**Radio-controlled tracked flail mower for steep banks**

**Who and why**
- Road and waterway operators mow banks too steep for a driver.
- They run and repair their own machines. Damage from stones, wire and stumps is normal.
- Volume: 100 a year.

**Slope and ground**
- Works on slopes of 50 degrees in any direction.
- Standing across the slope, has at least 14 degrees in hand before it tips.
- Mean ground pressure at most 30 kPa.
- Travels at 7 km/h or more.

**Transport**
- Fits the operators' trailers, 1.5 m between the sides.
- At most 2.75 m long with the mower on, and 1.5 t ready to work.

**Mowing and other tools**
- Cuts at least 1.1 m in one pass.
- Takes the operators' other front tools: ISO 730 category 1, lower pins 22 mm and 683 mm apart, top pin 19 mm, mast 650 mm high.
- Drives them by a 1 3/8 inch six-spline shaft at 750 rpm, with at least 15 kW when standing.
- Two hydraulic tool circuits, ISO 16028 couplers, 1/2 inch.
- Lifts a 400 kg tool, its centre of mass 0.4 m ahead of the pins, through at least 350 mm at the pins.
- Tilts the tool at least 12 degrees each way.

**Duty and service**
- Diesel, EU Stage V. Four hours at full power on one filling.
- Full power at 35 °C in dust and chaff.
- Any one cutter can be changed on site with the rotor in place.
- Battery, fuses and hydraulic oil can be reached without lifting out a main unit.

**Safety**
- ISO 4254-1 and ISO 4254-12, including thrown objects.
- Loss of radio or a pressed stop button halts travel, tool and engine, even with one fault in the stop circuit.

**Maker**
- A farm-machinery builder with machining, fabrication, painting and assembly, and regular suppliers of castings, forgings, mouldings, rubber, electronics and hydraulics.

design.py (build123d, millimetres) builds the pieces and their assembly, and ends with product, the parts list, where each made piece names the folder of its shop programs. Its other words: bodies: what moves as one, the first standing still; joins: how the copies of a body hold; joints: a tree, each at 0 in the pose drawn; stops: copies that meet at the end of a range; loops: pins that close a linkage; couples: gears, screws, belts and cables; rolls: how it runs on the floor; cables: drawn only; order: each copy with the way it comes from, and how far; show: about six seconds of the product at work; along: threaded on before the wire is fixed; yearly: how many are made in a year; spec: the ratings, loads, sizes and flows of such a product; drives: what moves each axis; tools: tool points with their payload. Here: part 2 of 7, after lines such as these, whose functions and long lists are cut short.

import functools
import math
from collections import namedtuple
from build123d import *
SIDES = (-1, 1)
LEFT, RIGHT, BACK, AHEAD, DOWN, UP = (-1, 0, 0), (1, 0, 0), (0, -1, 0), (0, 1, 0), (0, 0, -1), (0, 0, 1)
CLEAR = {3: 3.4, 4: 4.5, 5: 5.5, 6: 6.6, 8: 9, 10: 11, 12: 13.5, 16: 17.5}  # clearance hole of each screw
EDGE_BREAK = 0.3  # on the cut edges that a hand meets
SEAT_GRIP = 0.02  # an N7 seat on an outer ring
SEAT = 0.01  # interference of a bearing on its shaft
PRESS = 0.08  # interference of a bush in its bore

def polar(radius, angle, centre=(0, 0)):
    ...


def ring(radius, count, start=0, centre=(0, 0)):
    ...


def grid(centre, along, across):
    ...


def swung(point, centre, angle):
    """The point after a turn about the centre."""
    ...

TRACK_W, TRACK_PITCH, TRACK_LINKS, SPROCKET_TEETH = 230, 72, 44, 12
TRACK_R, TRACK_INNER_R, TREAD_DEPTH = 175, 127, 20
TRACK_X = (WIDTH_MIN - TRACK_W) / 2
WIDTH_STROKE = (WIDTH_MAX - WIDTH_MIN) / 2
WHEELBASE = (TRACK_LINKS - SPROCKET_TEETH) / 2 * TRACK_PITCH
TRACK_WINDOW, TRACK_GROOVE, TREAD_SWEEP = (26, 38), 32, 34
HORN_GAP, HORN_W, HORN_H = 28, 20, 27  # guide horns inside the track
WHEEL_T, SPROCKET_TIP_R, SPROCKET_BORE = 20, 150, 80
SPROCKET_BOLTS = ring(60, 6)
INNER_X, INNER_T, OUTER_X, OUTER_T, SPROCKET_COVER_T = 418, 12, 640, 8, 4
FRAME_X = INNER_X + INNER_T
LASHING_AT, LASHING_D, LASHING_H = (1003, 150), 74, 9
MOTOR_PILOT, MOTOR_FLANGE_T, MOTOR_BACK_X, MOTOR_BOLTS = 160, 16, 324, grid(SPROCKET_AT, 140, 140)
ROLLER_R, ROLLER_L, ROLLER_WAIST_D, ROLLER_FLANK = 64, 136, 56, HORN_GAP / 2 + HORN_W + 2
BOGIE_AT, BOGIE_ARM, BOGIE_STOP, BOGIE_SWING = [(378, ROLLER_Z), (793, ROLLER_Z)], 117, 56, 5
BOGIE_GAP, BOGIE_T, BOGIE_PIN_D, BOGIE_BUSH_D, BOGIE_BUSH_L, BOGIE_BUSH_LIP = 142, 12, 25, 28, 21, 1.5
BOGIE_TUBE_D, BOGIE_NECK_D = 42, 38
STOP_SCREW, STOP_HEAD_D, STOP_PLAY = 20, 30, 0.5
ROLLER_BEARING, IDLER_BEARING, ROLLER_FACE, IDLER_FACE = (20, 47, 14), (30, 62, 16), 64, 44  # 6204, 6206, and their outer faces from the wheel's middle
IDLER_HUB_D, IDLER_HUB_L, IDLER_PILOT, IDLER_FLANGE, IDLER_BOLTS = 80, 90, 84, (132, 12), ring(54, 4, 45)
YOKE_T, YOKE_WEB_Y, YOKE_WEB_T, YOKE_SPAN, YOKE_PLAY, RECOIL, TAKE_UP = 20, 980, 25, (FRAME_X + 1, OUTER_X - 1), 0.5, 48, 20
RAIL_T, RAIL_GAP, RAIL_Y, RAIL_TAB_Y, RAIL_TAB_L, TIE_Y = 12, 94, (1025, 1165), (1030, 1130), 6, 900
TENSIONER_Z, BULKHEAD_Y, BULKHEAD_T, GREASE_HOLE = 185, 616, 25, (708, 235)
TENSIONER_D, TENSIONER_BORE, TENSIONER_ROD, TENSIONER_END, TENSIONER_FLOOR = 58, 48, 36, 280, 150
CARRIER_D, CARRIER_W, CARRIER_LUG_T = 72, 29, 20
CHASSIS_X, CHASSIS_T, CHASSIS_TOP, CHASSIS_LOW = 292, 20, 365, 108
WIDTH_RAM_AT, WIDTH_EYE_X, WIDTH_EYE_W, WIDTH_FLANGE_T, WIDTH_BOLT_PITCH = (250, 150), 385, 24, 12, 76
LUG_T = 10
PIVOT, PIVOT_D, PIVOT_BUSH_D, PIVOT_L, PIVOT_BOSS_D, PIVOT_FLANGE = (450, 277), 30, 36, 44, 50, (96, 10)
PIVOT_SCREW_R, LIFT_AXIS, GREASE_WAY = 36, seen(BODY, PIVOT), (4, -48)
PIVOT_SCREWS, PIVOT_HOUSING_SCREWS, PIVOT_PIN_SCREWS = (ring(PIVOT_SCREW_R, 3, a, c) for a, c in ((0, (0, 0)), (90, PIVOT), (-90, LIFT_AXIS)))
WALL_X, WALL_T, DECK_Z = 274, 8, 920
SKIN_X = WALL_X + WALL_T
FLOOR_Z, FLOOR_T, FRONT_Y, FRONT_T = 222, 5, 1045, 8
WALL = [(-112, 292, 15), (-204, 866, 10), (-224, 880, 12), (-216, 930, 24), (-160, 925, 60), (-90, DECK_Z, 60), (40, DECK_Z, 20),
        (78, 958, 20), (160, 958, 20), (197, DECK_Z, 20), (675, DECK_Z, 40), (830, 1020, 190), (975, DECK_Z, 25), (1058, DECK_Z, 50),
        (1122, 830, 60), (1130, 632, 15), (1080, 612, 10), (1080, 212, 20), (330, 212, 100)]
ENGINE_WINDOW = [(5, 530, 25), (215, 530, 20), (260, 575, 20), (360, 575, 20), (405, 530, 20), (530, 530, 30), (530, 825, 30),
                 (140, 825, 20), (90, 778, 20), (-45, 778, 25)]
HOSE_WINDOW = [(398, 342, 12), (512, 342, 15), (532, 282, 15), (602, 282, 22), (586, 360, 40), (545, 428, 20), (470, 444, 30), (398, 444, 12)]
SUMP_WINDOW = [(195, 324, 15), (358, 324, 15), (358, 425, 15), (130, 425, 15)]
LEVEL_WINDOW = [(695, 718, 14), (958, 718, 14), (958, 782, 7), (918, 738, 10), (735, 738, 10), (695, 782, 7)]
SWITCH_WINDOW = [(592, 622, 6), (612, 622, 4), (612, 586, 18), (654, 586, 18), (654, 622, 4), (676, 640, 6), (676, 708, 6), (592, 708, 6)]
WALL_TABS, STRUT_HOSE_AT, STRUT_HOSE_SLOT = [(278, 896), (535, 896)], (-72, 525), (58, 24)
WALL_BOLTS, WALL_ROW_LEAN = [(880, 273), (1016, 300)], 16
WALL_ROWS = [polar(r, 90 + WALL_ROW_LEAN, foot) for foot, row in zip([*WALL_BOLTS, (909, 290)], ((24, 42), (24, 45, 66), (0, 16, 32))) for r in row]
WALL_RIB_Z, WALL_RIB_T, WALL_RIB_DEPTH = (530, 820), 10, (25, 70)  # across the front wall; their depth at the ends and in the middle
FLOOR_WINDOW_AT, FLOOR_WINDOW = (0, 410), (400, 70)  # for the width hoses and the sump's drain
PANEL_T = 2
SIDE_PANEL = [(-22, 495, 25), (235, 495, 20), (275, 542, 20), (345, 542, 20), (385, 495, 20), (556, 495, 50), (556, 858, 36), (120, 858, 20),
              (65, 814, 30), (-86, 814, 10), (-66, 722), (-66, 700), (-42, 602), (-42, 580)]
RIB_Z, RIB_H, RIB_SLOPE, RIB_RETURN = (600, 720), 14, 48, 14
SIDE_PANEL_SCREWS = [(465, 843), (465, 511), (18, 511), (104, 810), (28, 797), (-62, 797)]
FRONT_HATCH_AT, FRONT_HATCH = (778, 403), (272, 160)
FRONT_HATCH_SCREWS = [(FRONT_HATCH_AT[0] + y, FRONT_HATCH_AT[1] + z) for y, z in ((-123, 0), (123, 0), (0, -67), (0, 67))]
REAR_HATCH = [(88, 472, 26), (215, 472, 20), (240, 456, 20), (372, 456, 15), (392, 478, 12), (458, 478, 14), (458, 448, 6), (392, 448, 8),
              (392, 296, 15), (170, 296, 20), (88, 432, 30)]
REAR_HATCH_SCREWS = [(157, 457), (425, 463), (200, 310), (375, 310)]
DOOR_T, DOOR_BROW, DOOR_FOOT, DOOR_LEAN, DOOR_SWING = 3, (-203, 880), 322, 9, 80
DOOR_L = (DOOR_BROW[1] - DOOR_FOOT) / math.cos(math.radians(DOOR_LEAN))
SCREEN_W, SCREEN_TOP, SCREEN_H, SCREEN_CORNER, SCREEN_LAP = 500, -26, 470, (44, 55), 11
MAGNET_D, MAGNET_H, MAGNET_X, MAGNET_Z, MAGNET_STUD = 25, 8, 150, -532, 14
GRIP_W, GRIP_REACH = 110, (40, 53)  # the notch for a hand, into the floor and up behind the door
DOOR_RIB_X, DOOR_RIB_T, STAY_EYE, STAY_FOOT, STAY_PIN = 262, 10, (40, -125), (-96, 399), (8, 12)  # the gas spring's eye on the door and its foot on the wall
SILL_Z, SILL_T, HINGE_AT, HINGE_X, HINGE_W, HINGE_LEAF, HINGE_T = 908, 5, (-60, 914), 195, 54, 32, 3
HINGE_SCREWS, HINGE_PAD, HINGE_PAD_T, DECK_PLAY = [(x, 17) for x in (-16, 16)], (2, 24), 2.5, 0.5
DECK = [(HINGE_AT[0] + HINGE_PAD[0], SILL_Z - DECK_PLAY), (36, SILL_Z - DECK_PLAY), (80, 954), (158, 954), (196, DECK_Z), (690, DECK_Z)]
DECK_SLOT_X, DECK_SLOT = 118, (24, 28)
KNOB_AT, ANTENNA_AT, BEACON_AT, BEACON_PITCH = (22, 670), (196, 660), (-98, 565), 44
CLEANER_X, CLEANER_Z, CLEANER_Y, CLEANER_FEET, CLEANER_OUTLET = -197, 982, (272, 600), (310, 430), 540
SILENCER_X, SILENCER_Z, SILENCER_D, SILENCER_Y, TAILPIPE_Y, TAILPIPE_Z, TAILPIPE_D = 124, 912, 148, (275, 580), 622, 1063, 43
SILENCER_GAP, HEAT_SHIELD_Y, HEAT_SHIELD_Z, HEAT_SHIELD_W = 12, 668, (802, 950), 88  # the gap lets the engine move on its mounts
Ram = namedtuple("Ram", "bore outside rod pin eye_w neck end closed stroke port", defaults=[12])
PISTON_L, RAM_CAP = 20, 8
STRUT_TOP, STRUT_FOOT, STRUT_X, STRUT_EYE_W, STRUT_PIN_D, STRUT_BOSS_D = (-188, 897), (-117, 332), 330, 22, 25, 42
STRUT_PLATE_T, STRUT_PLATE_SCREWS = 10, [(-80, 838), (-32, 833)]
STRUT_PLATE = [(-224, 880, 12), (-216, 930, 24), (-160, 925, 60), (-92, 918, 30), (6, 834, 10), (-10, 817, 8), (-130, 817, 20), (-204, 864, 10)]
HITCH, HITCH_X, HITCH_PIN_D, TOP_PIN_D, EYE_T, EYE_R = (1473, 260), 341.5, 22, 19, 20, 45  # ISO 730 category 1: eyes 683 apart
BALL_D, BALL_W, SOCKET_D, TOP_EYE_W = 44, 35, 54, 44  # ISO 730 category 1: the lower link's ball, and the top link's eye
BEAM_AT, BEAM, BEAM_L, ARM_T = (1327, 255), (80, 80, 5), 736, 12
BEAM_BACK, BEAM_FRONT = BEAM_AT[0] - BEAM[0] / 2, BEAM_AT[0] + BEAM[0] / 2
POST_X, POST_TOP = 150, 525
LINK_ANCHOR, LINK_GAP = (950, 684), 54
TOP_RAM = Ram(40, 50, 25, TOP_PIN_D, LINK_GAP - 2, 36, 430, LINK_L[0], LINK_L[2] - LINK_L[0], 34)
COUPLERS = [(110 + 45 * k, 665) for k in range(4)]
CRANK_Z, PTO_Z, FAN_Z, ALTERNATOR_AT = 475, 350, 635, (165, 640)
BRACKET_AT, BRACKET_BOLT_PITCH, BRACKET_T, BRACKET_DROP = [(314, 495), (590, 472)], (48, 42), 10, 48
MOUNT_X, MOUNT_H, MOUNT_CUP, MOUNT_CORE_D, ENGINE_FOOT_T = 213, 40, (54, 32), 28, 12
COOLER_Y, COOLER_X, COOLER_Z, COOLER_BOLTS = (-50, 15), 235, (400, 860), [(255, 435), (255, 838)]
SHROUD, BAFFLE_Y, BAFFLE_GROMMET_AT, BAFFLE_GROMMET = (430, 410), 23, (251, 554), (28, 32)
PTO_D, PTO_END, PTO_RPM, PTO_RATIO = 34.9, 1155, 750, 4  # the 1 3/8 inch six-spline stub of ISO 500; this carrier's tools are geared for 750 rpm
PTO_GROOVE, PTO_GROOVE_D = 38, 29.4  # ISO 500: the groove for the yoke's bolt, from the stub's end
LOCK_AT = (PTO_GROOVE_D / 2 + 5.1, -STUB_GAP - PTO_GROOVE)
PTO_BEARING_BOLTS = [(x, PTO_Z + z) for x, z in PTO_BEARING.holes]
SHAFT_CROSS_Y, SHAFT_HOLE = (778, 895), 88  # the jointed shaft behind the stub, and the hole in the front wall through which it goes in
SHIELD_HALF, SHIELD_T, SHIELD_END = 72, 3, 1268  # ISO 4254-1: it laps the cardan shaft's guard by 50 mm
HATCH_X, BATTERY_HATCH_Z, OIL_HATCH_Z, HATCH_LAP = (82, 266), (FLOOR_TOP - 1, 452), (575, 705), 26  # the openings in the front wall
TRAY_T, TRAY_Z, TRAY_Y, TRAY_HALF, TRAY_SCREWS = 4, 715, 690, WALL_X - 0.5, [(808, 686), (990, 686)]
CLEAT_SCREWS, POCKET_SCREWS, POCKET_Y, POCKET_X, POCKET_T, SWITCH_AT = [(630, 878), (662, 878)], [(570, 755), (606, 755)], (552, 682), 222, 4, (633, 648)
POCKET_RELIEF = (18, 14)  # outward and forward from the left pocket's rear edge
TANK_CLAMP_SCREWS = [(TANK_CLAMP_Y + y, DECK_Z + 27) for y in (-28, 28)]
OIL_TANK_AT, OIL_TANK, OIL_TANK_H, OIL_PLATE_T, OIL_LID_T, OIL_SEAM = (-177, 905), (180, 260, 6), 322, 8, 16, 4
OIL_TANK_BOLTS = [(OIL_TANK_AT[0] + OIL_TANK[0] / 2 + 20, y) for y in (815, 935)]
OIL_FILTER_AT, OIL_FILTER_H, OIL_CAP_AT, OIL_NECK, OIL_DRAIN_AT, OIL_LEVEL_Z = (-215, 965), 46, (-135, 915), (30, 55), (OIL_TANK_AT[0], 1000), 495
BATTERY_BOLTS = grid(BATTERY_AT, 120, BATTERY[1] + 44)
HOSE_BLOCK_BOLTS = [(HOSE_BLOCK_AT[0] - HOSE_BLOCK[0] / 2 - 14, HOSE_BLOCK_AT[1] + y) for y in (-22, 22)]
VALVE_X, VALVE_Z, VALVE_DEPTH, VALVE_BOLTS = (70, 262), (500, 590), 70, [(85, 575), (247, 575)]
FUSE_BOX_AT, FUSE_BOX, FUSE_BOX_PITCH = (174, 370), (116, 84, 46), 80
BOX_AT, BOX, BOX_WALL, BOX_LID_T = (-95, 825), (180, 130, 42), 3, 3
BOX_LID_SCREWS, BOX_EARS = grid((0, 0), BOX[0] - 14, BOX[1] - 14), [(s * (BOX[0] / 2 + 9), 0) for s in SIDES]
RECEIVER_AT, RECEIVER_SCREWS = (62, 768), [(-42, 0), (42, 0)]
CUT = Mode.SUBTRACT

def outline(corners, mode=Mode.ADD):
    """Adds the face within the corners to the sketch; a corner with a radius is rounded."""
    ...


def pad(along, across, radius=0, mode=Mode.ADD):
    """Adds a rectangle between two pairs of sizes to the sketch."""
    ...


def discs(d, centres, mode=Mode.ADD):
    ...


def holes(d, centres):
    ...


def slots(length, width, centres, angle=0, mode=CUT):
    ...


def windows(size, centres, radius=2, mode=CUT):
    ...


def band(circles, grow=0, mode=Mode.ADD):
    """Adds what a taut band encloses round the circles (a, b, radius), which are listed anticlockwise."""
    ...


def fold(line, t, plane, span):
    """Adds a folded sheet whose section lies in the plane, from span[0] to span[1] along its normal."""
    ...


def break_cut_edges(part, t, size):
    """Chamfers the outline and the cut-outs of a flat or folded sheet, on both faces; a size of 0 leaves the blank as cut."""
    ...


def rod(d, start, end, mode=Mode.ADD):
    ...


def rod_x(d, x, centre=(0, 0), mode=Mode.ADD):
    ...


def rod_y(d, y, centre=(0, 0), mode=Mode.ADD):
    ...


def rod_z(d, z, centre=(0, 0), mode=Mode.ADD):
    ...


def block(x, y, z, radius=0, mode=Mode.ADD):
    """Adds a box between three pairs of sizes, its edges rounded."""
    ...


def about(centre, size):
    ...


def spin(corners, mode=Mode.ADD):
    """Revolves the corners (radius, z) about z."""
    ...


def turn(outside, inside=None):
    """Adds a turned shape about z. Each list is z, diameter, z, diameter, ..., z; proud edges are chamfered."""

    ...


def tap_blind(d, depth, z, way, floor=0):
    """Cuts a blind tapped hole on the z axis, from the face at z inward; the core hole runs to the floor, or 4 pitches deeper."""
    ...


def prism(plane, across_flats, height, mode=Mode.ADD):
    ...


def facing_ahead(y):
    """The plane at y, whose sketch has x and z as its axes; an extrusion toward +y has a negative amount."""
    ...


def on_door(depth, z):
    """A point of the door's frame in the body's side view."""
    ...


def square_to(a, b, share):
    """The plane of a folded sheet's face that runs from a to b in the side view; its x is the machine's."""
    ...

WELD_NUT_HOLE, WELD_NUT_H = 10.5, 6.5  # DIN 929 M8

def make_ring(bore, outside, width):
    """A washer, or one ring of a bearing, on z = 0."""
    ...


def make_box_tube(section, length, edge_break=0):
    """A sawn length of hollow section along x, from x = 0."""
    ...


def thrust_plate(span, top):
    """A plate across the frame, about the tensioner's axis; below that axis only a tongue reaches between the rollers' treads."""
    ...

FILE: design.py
def make_width_lug():
    """Two of these hold the eye of a width cylinder"""
    with BuildPart() as part:
        with BuildSketch():
            outline([(INNER_X - WIDTH_EYE_X, -34), (INNER_X - WIDTH_EYE_X, 34), (-24, 22, 18), (-24, -22, 18)])
            holes(16.3, [(0, 0)])
        extrude(amount=LUG_T)
    return part.part


def make_lashing_ring():
    """The ring swings on two trunnions of its boss; it is drawn in one with the boss"""
    wire, rim = 10, LASHING_D / 2
    with BuildPart() as part:
        spin([(rim - wire, 1, 4), (rim, 1, 4), (rim, 1 + wire, 4), (rim - wire, 1 + wire, 4)])
        block(about(0, 8), about(0, LASHING_D - wire), (2, LASHING_H - 1))
        rod_z(36, (0, LASHING_H))
        rod_z(13, (0, LASHING_H), mode=CUT)
    return part.part


def make_sprocket():
    """Its teeth reach into the track's windows, and the cores rest between them"""
    flank = [(TRACK_INNER_R, -6), (SPROCKET_TIP_R, -2.6), (SPROCKET_TIP_R, 2.6), (TRACK_INNER_R, 6)]
    with BuildPart() as part:
        with BuildSketch(Plane.XY.offset(-WHEEL_T / 2)):
            outline([(*polar(r, 360 * k / SPROCKET_TEETH + a), 4) for k in range(SPROCKET_TEETH) for r, a in flank])
            Circle(TRACK_INNER_R)
            holes(SPROCKET_BORE + 0.3, [(0, 0)])
            holes(CLEAR[12], SPROCKET_BOLTS)
        extrude(amount=WHEEL_T)
    return part.part


def wheel_bore(bearing, face, length):
    """The bore of a roller or idler hub: a seat from each end, and a shoulder for the outer rings."""
    seat, shoulder = bearing[1] - SEAT_GRIP, face - bearing[2]
    return [-length / 2, seat, -shoulder, bearing[1] - 6, shoulder, seat, length / 2]


def make_roller():
    """Its two treads run on the unbroken rubber outside the horns, and their flanks guide the horns"""
    with BuildPart() as part:
        turn([-ROLLER_L / 2, 2 * ROLLER_R, -ROLLER_FLANK, ROLLER_WAIST_D, ROLLER_FLANK, 2 * ROLLER_R, ROLLER_L / 2], wheel_bore(ROLLER_BEARING, ROLLER_FACE, ROLLER_L))
    return part.part


def make_idler_hub():
    back = -WHEEL_T / 2
    with BuildPart() as part:
        turn([-IDLER_HUB_L / 2, IDLER_HUB_D, back - IDLER_FLANGE[1], IDLER_FLANGE[0], back, IDLER_PILOT, -back, IDLER_HUB_D, IDLER_HUB_L / 2],
             wheel_bore(IDLER_BEARING, IDLER_FACE, IDLER_HUB_L))
        for centre in IDLER_BOLTS:
            rod_z(10, (back - IDLER_FLANGE[1], back), centre, CUT)
    return part.part


def make_idler_disc():
    with BuildPart() as part:
        with BuildSketch(Plane.XY.offset(-WHEEL_T / 2)):
            Circle(TRACK_INNER_R)
            holes(IDLER_PILOT + 0.3, [(0, 0)])
            holes(CLEAR[10], IDLER_BOLTS)
            holes(36, ring(90, 8, 22.5))
        extrude(amount=WHEEL_T)
    return part.part


def axle(bearing, face, start, end, thread):
    """A fixed axle with a collar between its two bearing seats, tapped at both ends."""
    bore, collar, seat = bearing[0], face - bearing[2], face + 1
    turn([start, bore - 0.2, -seat, bore + SEAT, -collar, bore + 6, collar, bore + SEAT, seat, bore - 0.2, end])
    tap_blind(thread, 20, start, 1)
    tap_blind(thread, 20, end, -1)


def sleeve(bearing, length):
    """Holds an inner ring against the axle's collar, and so takes the side thrust on a slope"""
    turn([0, bearing[0] + 6, length], [0, bearing[0] + 0.1, length])


def spacer(bearing, length):
    """A short sleeve with square edges"""
    rod_z(bearing[0] + 6, (0, length))
    rod_z(bearing[0] + 0.1, (0, length), mode=CUT)


IDLER_AXLE = (YOKE_SPAN[0] + YOKE_T - TRACK_X, YOKE_SPAN[1] - YOKE_T - TRACK_X)


def make_roller_axle():
    with BuildPart() as part:
        axle(ROLLER_BEARING, ROLLER_FACE, -BOGIE_GAP / 2, BOGIE_GAP / 2, 10)
    return part.part


def make_roller_sleeve():
    with BuildPart() as part:
        spacer(ROLLER_BEARING, BOGIE_GAP / 2 - ROLLER_FACE)
    return part.part


def make_idler_axle():
    with BuildPart() as part:
        axle(IDLER_BEARING, IDLER_FACE, *IDLER_AXLE, 12)
    return part.part


def make_inner_idler_sleeve():
    with BuildPart() as part:
        sleeve(IDLER_BEARING, -IDLER_AXLE[0] - IDLER_FACE)
    return part.part


def make_outer_idler_sleeve():
    with BuildPart() as part:
        sleeve(IDLER_BEARING, IDLER_AXLE[1] - IDLER_FACE)
    return part.part


def make_bogie_plate():
    with BuildPart() as part:
        with BuildSketch(Plane.YZ):
            band([(-BOGIE_ARM, 0, 20), (0, 0, 31), (BOGIE_ARM, 0, 20), (0, BOGIE_STOP, 25)])
            holes(BOGIE_NECK_D + 0.3, [(0, 0)])
            holes(CLEAR[10], [(s * BOGIE_ARM, 0) for s in SIDES])
            holes(STOP_SCREW, [(0, BOGIE_STOP)])
        extrude(amount=BOGIE_T)
    return part.part


BOGIE_TUBE = (FRAME_X + BOGIE_BUSH_LIP + 0.5 - TRACK_X, OUTER_X - BOGIE_BUSH_LIP - 0.5 - TRACK_X)


def make_bogie_tube():
    """The bogie's plates are drawn against its two shoulders"""
    start, end = BOGIE_TUBE
    with BuildPart() as part:
        turn([start, BOGIE_NECK_D, -BOGIE_GAP / 2, BOGIE_TUBE_D, BOGIE_GAP / 2, BOGIE_NECK_D, end],
             [start, BOGIE_BUSH_D, start + BOGIE_BUSH_L, BOGIE_PIN_D + 1, end - BOGIE_BUSH_L, BOGIE_BUSH_D, end])
    return part.part


def make_bogie_bush():
    with BuildPart() as part:
        rod_z(BOGIE_BUSH_D + PRESS, (BOGIE_BUSH_LIP - BOGIE_BUSH_L, 0))
        rod_z(35, (0, BOGIE_BUSH_LIP))
        rod_z(BOGIE_PIN_D + 0.1, (-BOGIE_BUSH_L, BOGIE_BUSH_LIP), mode=CUT)
    return part.part


def make_bogie_pin():
    """A little shorter than the frame is wide, so that the bolts in its ends clamp it"""
    end = OUTER_X + OUTER_T - INNER_X - 0.2
    with BuildPart() as part:
        turn([0, BOGIE_PIN_D, end])
        tap_blind(12, 24, 0, 1)
        tap_blind(12, 24, end, -1)
    return part.part


def make_yoke_cheek():
    """A slide block between two rails; its tail passes over the lashing ring's nut. The origin lies on the idler's axis"""
    tail, half, heel = YOKE_WEB_Y - WHEELBASE, RAIL_GAP / 2 - YOKE_PLAY, RAIL_Y[0] + RECOIL - WHEELBASE - 6
    with BuildPart() as part:
        with BuildSketch(Plane.YZ):
            outline([(tail, -10, 3), (heel, -10, 8), (heel, -half, 5), (26, -half, 12), (26, half, 12), (tail, half, 3)])
            holes(CLEAR[12], [(0, 0)])
        extrude(amount=YOKE_T)
    return part.part


def make_yoke_web():
    """Joins the two cheeks"""
    with BuildPart() as part:
        with BuildSketch(facing_ahead(YOKE_WEB_T / 2)):
            thrust_plate(IDLER_AXLE, 32)
        extrude(amount=YOKE_WEB_T)
    return part.part


TENSIONER_L = YOKE_WEB_Y - BULKHEAD_Y - BULKHEAD_T


def make_tensioner():
    """Grease cylinder and preloaded recoil spring in one barrel, along z; its grease valve stands behind the outer plate's hole"""
    rise, valve = GREASE_HOLE[1] - TENSIONER_Z, GREASE_HOLE[0] - BULKHEAD_Y - BULKHEAD_T
    with BuildPart() as part:
        turn([0, TENSIONER_D, TENSIONER_END])
        rod_y(22, (0, -rise - 11), (0, valve))
        rod_x(14, (-45, 45), (-rise, valve))
        rod_z(16, (0, 28), mode=CUT)
        rod_z(TENSIONER_BORE, (TENSIONER_FLOOR, TENSIONER_FLOOR + PISTON_L + RECOIL + TAKE_UP), mode=CUT)
        rod_z(TENSIONER_ROD + 0.1, (TENSIONER_FLOOR, TENSIONER_END), mode=CUT)
    return part.part


def make_tensioner_rod():
    piston = TENSIONER_FLOOR + RECOIL
    with BuildPart() as part:
        rod_z(TENSIONER_ROD, (piston, TENSIONER_L))
        rod_z(TENSIONER_BORE - 0.1, (piston, piston + PISTON_L))
        rod_z(16, (TENSIONER_L - 28, TENSIONER_L), mode=CUT)
    return part.part


def make_carrier_stud():
    with BuildPart() as part:
        rod_z(20, (-CARRIER_LUG_T, 0))
        rod_z(32, (0, CARRIER_W + 1.5))
        rod_z(42, (0, 2))
        rod_z(42, (CARRIER_W - 1, CARRIER_W + 1.5))
        prism(Plane.XY.offset(CARRIER_W - 8), 14, 10, CUT)
    return part.part


def make_carrier_roller():
    with BuildPart() as part:
        turn([1, CARRIER_D, CARRIER_W + 1], [1, 43, 2.2, 32.1, CARRIER_W - 1.2, 43, CARRIER_W + 1])
    return part.part


HUB_FACE = TRACK_X - WHEEL_T / 2 - INNER_X


def make_wheel_motor():
    """Along z, with its flange's face on z = 0 and its ports toward +x"""
    back = MOTOR_BACK_X - INNER_X
    with BuildPart() as part:
        with BuildSketch(Plane.XY.offset(-MOTOR_FLANGE_T)):
            RectangleRounded(172, 172, 16)
            holes(CLEAR[12], [(y, z - TRACK_R) for y, z in MOTOR_BOLTS])
        extrude(amount=MOTOR_FLANGE_T)
        spin([(0, back), (66, back, 6), (66, 0), (MOTOR_PILOT / 2, 0), (MOTOR_PILOT / 2, 55), (62, 80), (62, HUB_FACE - 20), (0, HUB_FACE - 20)])
        block((50, 118), (-42, 42), (back + 6, -MOTOR_FLANGE_T), 5)
        rod_z(60.1, (20, HUB_FACE), mode=CUT)
        rod_z(80, (20, 40), mode=CUT)
    return part.part


def make_wheel_hub():
    with BuildPart() as part:
        rod_z(79.8, (20.1, 39.9))
        rod_z(60, (39, HUB_FACE))
        rod_z(148, (HUB_FACE - 18, HUB_FACE))
        rod_z(SPROCKET_BORE, (HUB_FACE, HUB_FACE + WHEEL_T + 2))
        for centre in SPROCKET_BOLTS:
            rod_z(12, (HUB_FACE - 18, HUB_FACE), centre, CUT)
    return part.part


def track_place(link):
    """Where a link lies, counted forward along the top run: y runs along the track, z outward from the wheels' centre line."""
    straight, link = WHEELBASE / TRACK_PITCH, link % TRACK_LINKS
    back, link = divmod(link, TRACK_LINKS / 2)
    half = Pos(0, WHEELBASE / 2, 0) * Rot(180 * back, 0, 0) * Pos(0, -WHEELBASE / 2, 0)
    return half * Pos(0, min(link, straight) * TRACK_PITCH, 0) * Rot(-max(link - straight, 0) * 360 / SPROCKET_TEETH, 0, 0)


def make_track():
    """A rubber track with staggered chevron lugs, a window at each link and two rows of horns; its origin lies on the sprocket's axis."""
    floor, tools, horns = TRACK_R - TREAD_DEPTH, [], []
    for s in SIDES:
        with BuildPart() as groove:
            with BuildSketch(Plane.YZ):
                outline([(-6, floor + 3), (6, floor + 3), (14, TRACK_R + 2), (-14, TRACK_R + 2)])
            extrude(amount=TRACK_W / 2 + 12, dir=(s * TRACK_W / 2, -TREAD_SWEEP, 0))
        with BuildPart() as horn:
            with BuildSketch(Plane.YZ.offset(s * HORN_GAP / 2)):
                outline([(-16, TRACK_INNER_R + 4), (-7, TRACK_INNER_R - HORN_H), (7, TRACK_INNER_R - HORN_H), (16, TRACK_INNER_R + 4)])
            extrude(amount=s * HORN_W)
        shifted = Pos(s * 3, TREAD_SWEEP / 2, 0) * groove.part
        tools += [track_place(k + s / 4) * shifted for k in range(TRACK_LINKS)]
        horns += [track_place(k + 0.5) * horn.part for k in range(TRACK_LINKS)]
    with BuildPart() as window:
        block(about(0, TRACK_WINDOW[0]), about(0, TRACK_WINDOW[1]), (TRACK_INNER_R - 8, TRACK_R))
    with BuildPart() as part:
        with BuildSketch(Plane.YZ.offset(-TRACK_W / 2)):
            with Locations((WHEELBASE / 2, 0)):
                SlotCenterToCenter(WHEELBASE, 2 * TRACK_R)
        extrude(amount=TRACK_W)
        chamfer(part.edges().filter_by(Axis.X, reverse=True), 12)
        with BuildSketch(Plane.YZ.offset(-TRACK_W / 2)):
            with Locations((WHEELBASE / 2, 0)):
                SlotCenterToCenter(WHEELBASE, 2 * TRACK_INNER_R)
        extrude(amount=TRACK_W, mode=CUT)
        with BuildSketch(Plane.YZ.offset(-TRACK_GROOVE / 2)):
            with Locations((WHEELBASE / 2, 0)):
                SlotCenterToCenter(WHEELBASE, 2 * TRACK_R + 10)
                SlotCenterToCenter(WHEELBASE, 2 * floor, mode=CUT)
        extrude(amount=TRACK_GROOVE, mode=CUT)
        add(tools, mode=CUT)
        add([track_place(k) * window.part for k in range(TRACK_LINKS)], mode=CUT)
        add(horns)
    return part.part


# ---------------------------------------------------------------- cylinders
# A barrel starts at its eye and runs along +z; a rod ends at its eye. The pins lie along x.


def ram_eye(ram):
    rod_x(ram.pin + 18, about(0, ram.eye_w))
    rod_x(ram.pin + 0.2, about(0, ram.eye_w), mode=CUT)


def ram_ports(ram):
    """Where the two hoses meet a barrel; from the first, a steel line runs back to the piston's side."""
    return [(0, ram.outside / 2 + ram.port, z) for z in (ram.end - 56, ram.end - 34)]


def make_barrel(ram, ported=True):
    floor = ram.neck + RAM_CAP
    with BuildPart() as part:
        spin([(0, ram.neck), (ram.outside / 2, ram.neck, 6), (ram.outside / 2, ram.end - 24), (ram.outside / 2 + 2, ram.end - 22),
              (ram.outside / 2 + 2, ram.end, 2), (0, ram.end)])
        rod_z(min(ram.eye_w - 2, ram.rod), (ram.pin / 2 + 2, ram.neck))
        if ported:
            for port in ram_ports(ram):
                rod(16, (0, 0, port[2]), port)
            rod_z(8, (floor + 4, ram_ports(ram)[0][2]), (0, ram.outside / 2 + 3))
        rod_z(ram.bore, (floor, floor + PISTON_L + ram.stroke), mode=CUT)
        rod_z(ram.rod + 0.1, (floor, ram.end), mode=CUT)
        ram_eye(ram)
    return part.part


def make_piston_rod(ram):
    tail = ram.neck + RAM_CAP - ram.closed
    with BuildPart() as part:
        rod_z(ram.rod, (tail, -ram.pin / 2 - 2))
        rod_z(ram.bore - 0.1, (tail, tail + PISTON_L))
        ram_eye(ram)
    return part.part


def make_top_link_barrel():
    """With the block of its lock valve under the ports."""
    with BuildPart() as part:
        add(make_barrel(TOP_RAM))
        block(about(0, 40), (TOP_RAM.bore / 2 + 1, TOP_RAM.outside / 2 + TOP_RAM.port - 8), (TOP_RAM.end - 110, TOP_RAM.end - 24), 2)
    return part.part


WIDTH_RAM_BASE, WIDTH_RAM_FLOOR = 0.3, 20  # under thrust the two barrels butt, and so spare the chassis plates
WIDTH_PORTS = [(37, 0, z) for z in (WIDTH_RAM_FLOOR + 12, CHASSIS_X - 50)]


def make_width_barrel():
    """Flanged to the chassis plate; z is the distance from the machine's middle"""
    floor = WIDTH_RAM_FLOOR
    with BuildPart() as part:
        with BuildSketch(Plane.XY.offset(CHASSIS_X - WIDTH_FLANGE_T)):
            RectangleRounded(WIDTH_BOLT_PITCH + 26, 56, 10)
            holes(10, [(x, 0) for x in about(0, WIDTH_BOLT_PITCH)])
        extrude(amount=WIDTH_FLANGE_T)
        rod_z(50, (WIDTH_RAM_BASE, CHASSIS_X))
        for port in WIDTH_PORTS:
            rod(16, (0, 0, port[2]), port)
        rod_z(40, (floor, floor + PISTON_L + WIDTH_STROKE), mode=CUT)
        rod_z(25.1, (floor, CHASSIS_X), mode=CUT)
    return part.part


def make_width_rod():
    floor = WIDTH_RAM_FLOOR
    with BuildPart() as part:
        rod_z(25, (floor, WIDTH_EYE_X - 22))
        rod_z(39.9, (floor, floor + PISTON_L))
        block((-12, 12), about(0, WIDTH_EYE_W), (WIDTH_EYE_X - 24, WIDTH_EYE_X))
        rod_y(40, about(0, WIDTH_EYE_W), (0, WIDTH_EYE_X))
        rod_y(16.2, about(0, WIDTH_EYE_W), (0, WIDTH_EYE_X), CUT)
    return part.part


def strut_boss(start):
    """A distance piece from x = start, with a journal for the strut's eye; a bolt clamps it, and the eye stays free."""
    shoulder = STRUT_X - STRUT_EYE_W / 2 - 0.5 - start
    end = shoulder + STRUT_EYE_W + 1
    turn([0, STRUT_BOSS_D, shoulder, STRUT_PIN_D, end], [0, 16.5, end])


def make_upper_strut_boss():
    with BuildPart() as part:
        strut_boss(SKIN_X + STRUT_PLATE_T)
    return part.part


def make_lower_strut_boss():
    with BuildPart() as part:
        strut_boss(CHASSIS_X + CHASSIS_T)
    return part.part


# ---------------------------------------------------------------- body

BRACKET_BOLTS = [p for centre in BRACKET_AT for p in grid(centre, *BRACKET_BOLT_PITCH)]


def make_side_wall():
    """With three rows of holes, and two bolts, for fitting accessories."""
    with BuildPart() as part:
        with BuildSketch(Plane.YZ):
            outline(WALL)
            for window in (ENGINE_WINDOW, HOSE_WINDOW, SUMP_WINDOW, LEVEL_WINDOW, SWITCH_WINDOW):
                outline(window, CUT)
            windows((FRONT_HATCH[0] - 56, FRONT_HATCH[1] - 56), [FRONT_HATCH_AT], 20)
            slots(32, 8, WALL_TABS)
            slots(110, 8, [(1068, 690)], 90)
            holes(PIVOT_BOSS_D + 0.3, [PIVOT])
            holes(16.5, [STRUT_TOP])
            slots(*STRUT_HOSE_SLOT, [STRUT_HOSE_AT], 45)
            holes(CLEAR[10], BRACKET_BOLTS)
            holes(10, WALL_BOLTS)
            holes(CLEAR[8], WALL_ROWS)
            holes(CLEAR[8], TRAY_SCREWS + CLEAT_SCREWS + POCKET_SCREWS)
            holes(8, PIVOT_HOUSING_SCREWS + STRUT_PLATE_SCREWS)
            holes(8, SIDE_PANEL_SCREWS + FRONT_HATCH_SCREWS + REAR_HATCH_SCREWS + TANK_CLAMP_SCREWS)
        extrude(amount=WALL_T)
    return part.part


def make_strut_plate():
    with BuildPart() as part:
        with BuildSketch(Plane.YZ):
            outline(STRUT_PLATE)
            holes(16.5, [STRUT_TOP])
            holes(CLEAR[8], STRUT_PLATE_SCREWS)
        extrude(amount=STRUT_PLATE_T)
    return part.part


FLOOR_LINE = [(FRONT_Y, FLOOR_Z), (330, FLOOR_Z), on_door(DOOR_T + MAGNET_H, -588), on_door(DOOR_T + MAGNET_H, MAGNET_Z + 22)]


def make_floor(edge_break=EDGE_BREAK):
    """Rises toward the tail, so that the body can rock; its upstand carries the door's magnets, and is notched to let a hand behind the door"""
    with BuildPart() as part:
        fold(FLOOR_LINE, FLOOR_T, Plane.YZ, (-WALL_X, WALL_X))
        with BuildSketch(Plane.XY.offset(FLOOR_Z)):
            discs(CLEAR[8], OIL_TANK_BOLTS + BATTERY_BOLTS + [(s * x, y) for s in SIDES for x, y in HOSE_BLOCK_BOLTS])
            discs(30, [OIL_DRAIN_AT])
            windows(FLOOR_WINDOW, [FLOOR_WINDOW_AT], 20, Mode.ADD)
        extrude(amount=FLOOR_T, mode=CUT)
        for face, reach in ((square_to(*FLOOR_LINE[1:3], 1), (-GRIP_REACH[0], 30)), (square_to(*FLOOR_LINE[2:], 0), (-30, GRIP_REACH[1]))):
            with BuildSketch(face):
                pad(about(0, GRIP_W), reach, 10)
            extrude(amount=4 * FLOOR_T, both=True, mode=CUT)
        for s in SIDES:
            rod(CLEAR[6], (s * MAGNET_X, *on_door(0, MAGNET_Z)), (s * MAGNET_X, *on_door(30, MAGNET_Z)), CUT)
        break_cut_edges(part.part, FLOOR_T, edge_break)
    return part.part


def grommet(size, radius, t, lap=4):
    """Rubber edging round an opening in a plate that stands on z = 0"""
    for grow, z in ((2 * lap, (-2, 0)), (0, (0, t)), (2 * lap, (t, t + 2))):
        with BuildSketch(Plane.XY.offset(z[0])) as lip:
            RectangleRounded(size[0] + grow, size[1] + grow, radius + grow / 2)
            RectangleRounded(size[0] - 4, size[1] - 4, radius - 2, mode=CUT)
        extrude(lip.sketch, amount=z[1] - z[0])


def make_floor_grommet():
    with BuildPart() as part:
        grommet(FLOOR_WINDOW, 20, FLOOR_T)
    return part.part


def make_wall_grommet():
    with BuildPart() as part:
        grommet(STRUT_HOSE_SLOT, STRUT_HOSE_SLOT[1] / 2 - 0.01, WALL_T)
    return part.part


def make_baffle_grommet():
    with BuildPart() as part:
        grommet(BAFFLE_GROMMET, 8, PANEL_T, 1.5)
    return part.part


HATCHES = {"battery": (HATCH_X, BATTERY_HATCH_Z), "oil": ((-HATCH_X[1], -HATCH_X[0]), OIL_HATCH_Z)}
HATCH_SCREWS = {name: grid((sum(x) / 2, sum(z) / 2), x[1] - x[0] - 30, z[1] - z[0] + HATCH_LAP + 2) for name, (x, z) in HATCHES.items()}
FUSE_BOX_SCREWS = [(x, FUSE_BOX_AT[1]) for x in about(FUSE_BOX_AT[0], FUSE_BOX_PITCH)]

def make_front_wall(edge_break=EDGE_BREAK):
    """With an opening for the battery, one for the oil's cap and filter, and a hole before its level glass"""
    with BuildPart() as part:
        with BuildSketch(facing_ahead(FRONT_T)):
            pad((-WALL_X, WALL_X), (BATTERY_HATCH_Z[0] - HATCH_LAP, DECK_Z - 20))
            pad(about(0, LINK_GAP), (LINK_ANCHOR[1] - 20, LINK_ANCHOR[1] + 100), 6, CUT)
            for name, opening in HATCHES.items():
                pad(*opening, 6, CUT)
                holes(8, HATCH_SCREWS[name])
            holes(SHAFT_HOLE, [(0, PTO_Z)])
            holes(30, [(OIL_TANK_AT[0], OIL_LEVEL_Z)])
            holes(CLEAR[12], PTO_BEARING_BOLTS)
            holes(20.5, COUPLERS)
            holes(CLEAR[8], VALVE_BOLTS)
        extrude(amount=FRONT_T)
        break_cut_edges(part.part, FRONT_T, edge_break)
    return part.part


def make_wall_rib(edge_break=EDGE_BREAK):
    """Two of these carry the top link's 23 kN across the front wall to the side walls"""
    end, middle = WALL_RIB_DEPTH
    with BuildPart() as part:
        with BuildSketch(Plane.XY.offset(-WALL_RIB_T / 2)):
            outline([(-WALL_X, 0), (WALL_X, 0), (WALL_X, end), (70, middle, 60), (-70, middle, 60), (-WALL_X, end)])
        extrude(amount=WALL_RIB_T)
        break_cut_edges(part.part, WALL_RIB_T, edge_break)
    return part.part


def make_wall_web():
    """Stands in line with a lug of the top link, from rib to rib"""
    with BuildPart() as part:
        with BuildSketch(Plane.YZ):
            pad((0, WALL_RIB_DEPTH[1] - 6), (WALL_RIB_Z[0] + WALL_RIB_T / 2, WALL_RIB_Z[1] - WALL_RIB_T / 2))
        extrude(amount=LUG_T)
    return part.part


def service_hatch(name, *screws):
    x, z = HATCHES[name]
    with BuildSketch(facing_ahead(PANEL_T)) as plate:
        pad((x[0] - 6, x[1] + 6), (z[0] - HATCH_LAP, z[1] + HATCH_LAP), 8)
        holes(CLEAR[8], HATCH_SCREWS[name])
        for centre in screws:
            holes(CLEAR[6], [centre])
    extrude(plate.sketch, amount=PANEL_T)


def make_battery_hatch():
    """The fuse box comes out with it"""
    with BuildPart() as part:
        service_hatch("battery", *FUSE_BOX_SCREWS)
    return part.part


def make_oil_hatch():
    with BuildPart() as part:
        service_hatch("oil")
    return part.part


def make_pto_shield():
    """Covers the stub and its yoke; a socket reaches the yoke's bolt through the two holes"""
    low, high = PTO_Z - 42, PTO_Z + 85
    with BuildPart() as part:
        fold([(-SHIELD_HALF, low), (-SHIELD_HALF, high), (SHIELD_HALF, high), (SHIELD_HALF, low)], SHIELD_T, Plane.XZ, (-SHIELD_END, -FRONT_Y - FRONT_T))
        rod_x(30, (-SHIELD_HALF, SHIELD_HALF), (PTO_END - PTO_GROOVE, PTO_Z - LOCK_AT[0]), CUT)
    return part.part


def make_link_lug():
    """Two of these anchor the top link behind the front wall"""
    y, z = LINK_ANCHOR
    with BuildPart() as part:
        with BuildSketch(Plane.YZ):
            outline([(FRONT_Y, z - 85), (FRONT_Y, z + 60), (y - 27, z + 26, 24), (y - 27, z - 26, 24)])
            holes(TOP_PIN_D + 0.3, [LINK_ANCHOR])
        extrude(amount=LUG_T)
    return part.part


def hinge_holes(way):
    """The screws of both hinges' front (1) or rear (-1) leaves, seen from above."""
    return [(s * HINGE_X + x, HINGE_AT[0] + way * y) for s in SIDES for x, y in HINGE_SCREWS]


def make_sill():
    """The cross angle under the hinges"""
    top = SILL_Z - HINGE_PAD_T
    with BuildPart() as part:
        fold([(DECK[0][0], top), (DECK[0][0] + 48, top), (DECK[0][0] + 48, top - 36)], SILL_T, Plane.YZ, (-WALL_X, WALL_X))
        for centre in hinge_holes(1):
            rod_z(5, (top - SILL_T, top), centre, CUT)
    return part.part


def make_hinge_pad():
    """Lifts a hinge off the sill, so that the deck cover slides under its leaf; its origin lies under the hinge's pin"""
    with BuildPart() as part:
        with BuildSketch():
            pad(about(0, HINGE_W), HINGE_PAD, 2)
            holes(CLEAR[5], HINGE_SCREWS)
        extrude(amount=HINGE_PAD_T)
    return part.part


def make_cooler_baffle():
    """Closes the bay round the fan's shroud, so that hot air can't get back to the cooler's intake; its tongues fill the walls' windows"""
    (y0, z0), (y1, z1) = FLOOR_LINE[1:3]
    slope = math.atan2(z1 - z0, y0 - y1)
    low, top = z0 + (y0 - BAFFLE_Y) * math.tan(slope) + FLOOR_T / math.cos(slope), DECK[0][1] - PANEL_T - 1.5
    with BuildPart() as part:
        with BuildSketch(facing_ahead(BAFFLE_Y + PANEL_T)):
            pad((-WALL_X, WALL_X), (low, top))
            pad((1 - SKIN_X, SKIN_X - 1), (ENGINE_WINDOW[0][1] + 3, ENGINE_WINDOW[-1][1] - 3))
            windows((SHROUD[0] + 4, SHROUD[1] + 4), [(0, FAN_Z)], 1)
            windows(BAFFLE_GROMMET, [BAFFLE_GROMMET_AT], 8)
            holes(10, [(s * x, z) for s in SIDES for x, z in COOLER_BOLTS])
        extrude(amount=PANEL_T)
    return part.part


def make_cooler_lug():
    with BuildPart() as part:
        with BuildSketch(facing_ahead(4)):
            outline([(WALL_X - COOLER_BOLTS[0][0], -20), (WALL_X - COOLER_BOLTS[0][0], 20), (-14, 16, 8), (-14, -16, 8)])
            holes(8, [(0, 0)])
        extrude(amount=8)
    return part.part


def make_hitch_arm():
    with BuildPart() as part:
        with BuildSketch(Plane.YZ):
            outline([(992, 452, 6), (1012, 452, 6), (1090, 345, 40), (BEAM_BACK, BEAM_AT[1] + 30), (BEAM_BACK, BEAM_AT[1] - 30), (1110, 218, 60), (1050, 222, 8),
                     (1040, 330, 100)])
            holes(44, [(1150, 268)])
        extrude(amount=ARM_T)
    return part.part


def make_hitch_beam():
    return make_box_tube(BEAM, BEAM_L, EDGE_BREAK)


def make_hitch_eye():
    nose, (low, high) = HITCH[0] + EYE_R, about(HITCH[1], 2 * EYE_R + 6)
    with BuildPart() as part:
        with BuildSketch(Plane.YZ):
            outline([(BEAM_FRONT, BEAM_AT[1] - 30), (nose, low, EYE_R - 4), (nose, high, EYE_R - 4), (BEAM_FRONT, BEAM_AT[1] + 30)])
            holes(SOCKET_D + 0.3, [HITCH])
        extrude(amount=EYE_T)
    return part.part


def make_hitch_ball():
    """ISO 730 category 1 ball in its weld-in socket; the two are drawn in one"""
    with BuildPart() as part:
        Sphere(BALL_D / 2)
        rod_z(SOCKET_D, about(0, BALL_W), mode=Mode.INTERSECT)
        rod_z(SOCKET_D, about(0, EYE_T))
        rod_z(HITCH_PIN_D + 0.4, about(0, BALL_W), mode=CUT)
    return part.part


def make_chain_post():
    """A chain runs from its top to the headstock."""
    with BuildPart() as part:
        with BuildSketch(facing_ahead(BEAM_FRONT + LUG_T)):
            outline([(POST_X - 16, BEAM_AT[1] - 28), (POST_X + 16, BEAM_AT[1] - 28), (POST_X + 16, POST_TOP, 14), (POST_X - 16, POST_TOP, 14)])
            holes(12, [(POST_X, POST_TOP - 16)])
        extrude(amount=LUG_T)
    return part.part


def make_pivot_housing():
    """z points inward from the wall's inner face"""
    with BuildPart() as part:
        turn([-WALL_T, PIVOT_BOSS_D, 0, *PIVOT_FLANGE, PIVOT_BOSS_D, PIVOT_L - WALL_T], [-WALL_T, PIVOT_BUSH_D, PIVOT_L - WALL_T])
        for centre in PIVOT_SCREWS:
            rod_z(CLEAR[8], (0, PIVOT_FLANGE[1]), centre, CUT)
    return part.part


def make_pivot_bush():
    """Its collar takes the side thrust against the chassis plate"""
    collar = CHASSIS_X - SKIN_X - 1
    with BuildPart() as part:
        turn([-PIVOT_L, PIVOT_BUSH_D + PRESS, 0, PIVOT_BOSS_D, collar], [-PIVOT_L, PIVOT_D + 0.2, collar])
    return part.part


def make_pivot_pin():
    """Grease runs from the nipple in its head to the unloaded side of the bush"""
    with BuildPart() as part:
        turn([SKIN_X - PIVOT_L - CHASSIS_X - CHASSIS_T, PIVOT_D, 0, *PIVOT_FLANGE])
        tap_blind(8, 12, PIVOT_FLANGE[1], -1, PIVOT_FLANGE[1] - GREASE_WAY[1] + 4)
        rod_x(GREASE_WAY[0], (0, PIVOT_D), (0, GREASE_WAY[1]), CUT)
        for centre in PIVOT_SCREWS:
            rod_z(CLEAR[10], (0, PIVOT_FLANGE[1]), centre, CUT)
    return part.part


def make_grease_nipple():
    """DIN 71412, M8."""
    with BuildPart() as part:
        spin([(0, -8), (4, -8), (4, 0), (2.5, 3), (2.5, 6), (3.25, 8), (2, 10), (0, 10)])
        prism(Plane.XY, 9, 3)
    return part.part


def make_engine_bracket():
    """Its origin lies amid its four bolts, on the right wall's inner face"""
    shelf = -BRACKET_DROP - BRACKET_T
    with BuildPart() as part:
        fold([(0, 38), (0, shelf), (MOUNT_X - WALL_X - 32, shelf)], BRACKET_T, Plane.XZ, (-40, 40))
        for centre in grid((0, 0), *BRACKET_BOLT_PITCH):
            rod_x(10, (-BRACKET_T, 0), centre, CUT)
        rod_z(10, (shelf, -BRACKET_DROP), (MOUNT_X - WALL_X, 0), CUT)
    return part.part


def make_side_panel_right(edge_break=EDGE_BREAK):
    line = [(PANEL_T, 870)]
    for z in RIB_Z[::-1]:
        line += [(PANEL_T, z + RIB_SLOPE), (PANEL_T + RIB_H, z), (PANEL_T, z - RIB_RETURN)]
    with BuildPart() as part:
        fold([*line, (PANEL_T, 480)], PANEL_T, Plane.XZ, (-570, 100))
        with BuildSketch(Plane.YZ.offset(-1)):
            outline(SIDE_PANEL)
            windows((56, 14), [(-6 + 80 * k, 677) for k in range(7)])
            windows((56, 5), [(6 + 80 * k, 555) for k in (0, 1, 2, 5, 6)], 1)
            windows((40, 20), [(152, 800)])
            windows((56, 20), [(465, 804)])
            holes(CLEAR[8], SIDE_PANEL_SCREWS)
        extrude(amount=2 * RIB_H, mode=Mode.INTERSECT)
        break_cut_edges(part.part, PANEL_T, edge_break)
    return part.part


def make_side_panel_left(edge_break=EDGE_BREAK):
    with BuildPart() as part:
        add(mirror(make_side_panel_right(edge_break), Plane.YZ, mode=Mode.PRIVATE))
    return part.part


def make_front_hatch():
    with BuildPart() as part:
        with BuildSketch(Plane.YZ):
            windows(FRONT_HATCH, [FRONT_HATCH_AT], 40, Mode.ADD)
            windows((50, 5), [(FRONT_HATCH_AT[0] + 72 * i, FRONT_HATCH_AT[1] + 42 * j) for i in (-1, 0, 1) for j in (-1, 0, 1)], 1)
            holes(CLEAR[8], FRONT_HATCH_SCREWS)
        extrude(amount=PANEL_T)
    return part.part


def make_rear_hatch(edge_break=EDGE_BREAK):
    with BuildPart() as part:
        with BuildSketch(Plane.YZ):
            outline(REAR_HATCH)
            windows((50, 5), [(start + 72 * k, z) for start, z, count in ((142, 436, 3), (172, 392, 3), (230, 348, 2)) for k in range(count)], 1)
            holes(CLEAR[8], REAR_HATCH_SCREWS)
        extrude(amount=PANEL_T)
        break_cut_edges(part.part, PANEL_T, edge_break)
    return part.part


def screen_opening(lap=0):
    half, top, low = SCREEN_W / 2 + lap, SCREEN_TOP + lap, SCREEN_TOP - SCREEN_H - lap
    right = [(half, top, 4), (half, low + SCREEN_CORNER[1], 4), (half - SCREEN_CORNER[0], low, 4)]
    return right + [(-x, z, r) for x, z, r in right[::-1]]


def make_door(edge_break=EDGE_BREAK):
    """Its top corners are notched round the strut bolts."""
    with BuildPart() as part:
        fold([on_door(0, -DOOR_L), DOOR_BROW, (DOOR_BROW[0] + 25, SILL_Z), (HINGE_AT[0] - 3, SILL_Z)], DOOR_T, Plane.YZ, (1 - WALL_X, WALL_X - 1))
        with BuildSketch(Plane((0, *DOOR_BROW), x_dir=RIGHT, z_dir=(0, *polar(-1, DOOR_LEAN)))):
            outline(screen_opening())
        extrude(amount=2 * DOOR_T, both=True, mode=CUT)
        with BuildSketch(Plane.YZ.offset(-WALL_X), Plane.YZ.offset(WALL_X - 13)):
            outline([on_door(-5, -12), on_door(30, -12), (STRUT_TOP[0] + 26, DOOR_BROW[1]), (STRUT_TOP[0] + 26, DECK_Z), (DOOR_BROW[0] - 8, DECK_Z)])
        extrude(amount=13, mode=CUT)
        for centre in hinge_holes(-1):
            rod_z(CLEAR[5], (SILL_Z - DOOR_T, SILL_Z), centre, CUT)
        break_cut_edges(part.part, DOOR_T, edge_break)
    return part.part


def make_door_rib():
    """Stiffens a side of the door's frame, to whose plane it stands square; the left one takes the gas spring"""
    depth, z = STAY_EYE
    with BuildPart() as part:
        with BuildSketch(Plane.YZ):
            outline([(DOOR_T, -24), (DOOR_T, -500), (12, -500, 4), (22, -260, 50), (22, z - 40, 15), (depth + 12, z - 14, 10), (depth + 12, z + 12, 10), (8, -34, 10)])
            holes(6, [STAY_EYE])
        extrude(amount=DOOR_RIB_T)
    return part.part


STAY_OPEN = math.dist(swung(on_door(*STAY_EYE), HINGE_AT, -DOOR_SWING), STAY_FOOT)
STAY = Ram(15, 18, 8, STAY_PIN[0], STAY_PIN[1] - 1, 14, 300, STAY_OPEN - 250, 250)


def make_stay_boss():
    return make_ring(6, 22, WALL_X - DOOR_RIB_X)


def make_stay_screw():
    """ISO 7379 shoulder screw; its shoulder stands on z = 0."""
    d, length = STAY_PIN
    with BuildPart() as part:
        turn([-11, 6, 0, d - 0.03, length, 13, length + 5.5])
        prism(Plane.XY.offset(length + 2), 4, 4, CUT)
    return part.part


def make_screen():
    with BuildPart() as part:
        with BuildSketch(facing_ahead(DOOR_T + 1)):
            outline(screen_opening(SCREEN_LAP))
        extrude(amount=1)
    return part.part


def make_edge_trim():
    with BuildPart() as part:
        with BuildSketch(Plane.YZ.offset(5 - SCREEN_W / 2)):
            outline([(DOOR_T, SCREEN_TOP), (0, SCREEN_TOP), (0, SCREEN_TOP + 9), (-3, SCREEN_TOP + 9, 1), (-5, SCREEN_TOP - 4, 2), (DOOR_T, SCREEN_TOP - 4)])
        extrude(amount=SCREEN_W - 10)
    return part.part


def make_door_magnet():
    with BuildPart() as part:
        rod_z(MAGNET_D, (0, MAGNET_H))
        rod_z(6, (-MAGNET_STUD, 0))
    return part.part


LEAF_Z = SILL_Z - HINGE_AT[1]


def hinge_leaf(way):
    block(about(0, HINGE_W), (way * 6, way * HINGE_LEAF), (LEAF_Z, LEAF_Z + HINGE_T))
    for x, y in HINGE_SCREWS:
        rod_z(CLEAR[5], (LEAF_Z, 0), (x, way * y), CUT)


def make_fixed_leaf():
    """With the pin, and a heel on which the open door stops."""
    heel = [swung((y, LEAF_Z + HINGE_T), (0, 0), -DOOR_SWING) for y in (-7, -14)]
    with BuildPart() as part:
        hinge_leaf(1)
        rod_x(11, (-9, 9))
        rod_x(5, about(0, HINGE_W))
        with BuildSketch(Plane.YZ.offset(-9)):
            outline([(0, 0), *heel, (heel[1][0] + 5, heel[1][1]), (10, LEAF_Z + 1), (2, LEAF_Z + 1)])
        extrude(amount=18)
    return part.part


def make_moving_leaf():
    with BuildPart() as part:
        hinge_leaf(-1)
        for s in SIDES:
            rod_x(11, (s * 9.3, s * HINGE_W / 2))
            block((s * 9.3, s * HINGE_W / 2), (-8, -2), (LEAF_Z + 1, LEAF_Z + HINGE_T))
        rod_x(5.1, about(0, HINGE_W), mode=CUT)
    return part.part


DECK_SCREWS = [(CLEANER_X, y) for y in CLEANER_FEET] + [(x, BEACON_AT[1]) for x in about(BEACON_AT[0], BEACON_PITCH)]


def make_deck_cover(edge_break=EDGE_BREAK):
    """Folded over the cooler, with three rows of slots and an opening for the silencer. Its rear edge lies loose under the hinges' leaves:
    with the knob out it slides 8 mm forward and lifts off, the air cleaner's cuff pulling off its stub and the beacon's lead unplugging."""
    rows = [k * DECK_SLOT_X for k in (-1, 0, 1)]
    with BuildPart() as part:
        fold(DECK, PANEL_T, Plane.YZ, (2 - WALL_X, WALL_X - 2))
        with BuildSketch(Plane.XY.offset(SILL_Z - 10)):
            windows((DECK_SLOT[0], 40), [(x, y) for x in rows for y in (6, 119)], mode=Mode.ADD)
            windows(DECK_SLOT, [(x, 250 + 58 * k) for x in rows[:2] for k in range(5)], mode=Mode.ADD)
            pad(about(SILENCER_X, SILENCER_D + 2 * SILENCER_GAP + 2), (SILENCER_Y[0] - SILENCER_GAP, HEAT_SHIELD_Y + 4), 6)
            discs(50, [(CLEANER_X, CLEANER_OUTLET)])
            discs(CLEAR[8], [KNOB_AT])
            discs(CLEAR[6], DECK_SCREWS)
            discs(12, [BEACON_AT])
            for s in SIDES:
                pad(about(s * HINGE_X, HINGE_W + 4), (HINGE_AT[0] - 10, HINGE_AT[0] + HINGE_PAD[1] + DECK_PLAY), 1)
        extrude(amount=70, mode=CUT)
        with BuildSketch(square_to(*DECK[1:3], 0.5)):
            windows((DECK_SLOT[0], 32), [(x, 0) for x in rows], mode=Mode.ADD)
        extrude(amount=2 * PANEL_T, both=True, mode=CUT)
        break_cut_edges(part.part, PANEL_T, edge_break)
    return part.part


def make_deck_cleat():
    """Carries a front corner of the deck cover; its origin lies between its screws."""
    top, pitch = DECK_Z - PANEL_T - CLEAT_SCREWS[0][1], CLEAT_SCREWS[1][0] - CLEAT_SCREWS[0][0]
    with BuildPart() as part:
        fold([(-30, top), (0, top), (0, -16)], TRAY_T, Plane.XZ, about(0, pitch + 28))
        for y in about(0, pitch):
            rod_x(WELD_NUT_HOLE, (-TRAY_T, 0), (y, 0), CUT)
    return part.part


def make_switch_pocket_right():
    """Sets the isolator back behind the wall; the left one carries the stop button."""
    with BuildPart() as part:
        fold([(WALL_X, 772), (WALL_X, 716), (POCKET_X, 716), (POCKET_X, 580)], POCKET_T, Plane.XZ, (-POCKET_Y[1], -POCKET_Y[0]))
        rod_x(22.5, (POCKET_X - POCKET_T, POCKET_X), SWITCH_AT, CUT)
        for centre in POCKET_SCREWS:
            rod_x(WELD_NUT_HOLE, (WALL_X - POCKET_T, WALL_X), centre, CUT)
    return part.part


def make_switch_pocket_left():
    """Its rear edge is cut back, so that the engine's air intake can sway past it"""
    with BuildPart() as part:
        add(mirror(make_switch_pocket_right(), Plane.YZ, mode=Mode.PRIVATE))
        with BuildSketch():
            windows([2 * size for size in POCKET_RELIEF], [(-POCKET_X, POCKET_Y[0])], POCKET_T, Mode.ADD)
        extrude(amount=DECK_Z, mode=CUT)
    return part.part


BOX_SCREWS = [(BOX_AT[0] + x, BOX_AT[1] + z) for x, z in BOX_EARS] + [(RECEIVER_AT[0] + x, RECEIVER_AT[1] + z) for x, z in RECEIVER_SCREWS]
HEAT_SHIELD_SCREWS = [(x, HEAT_SHIELD_Z[0] + 9) for x in about(SILENCER_X, 110)]
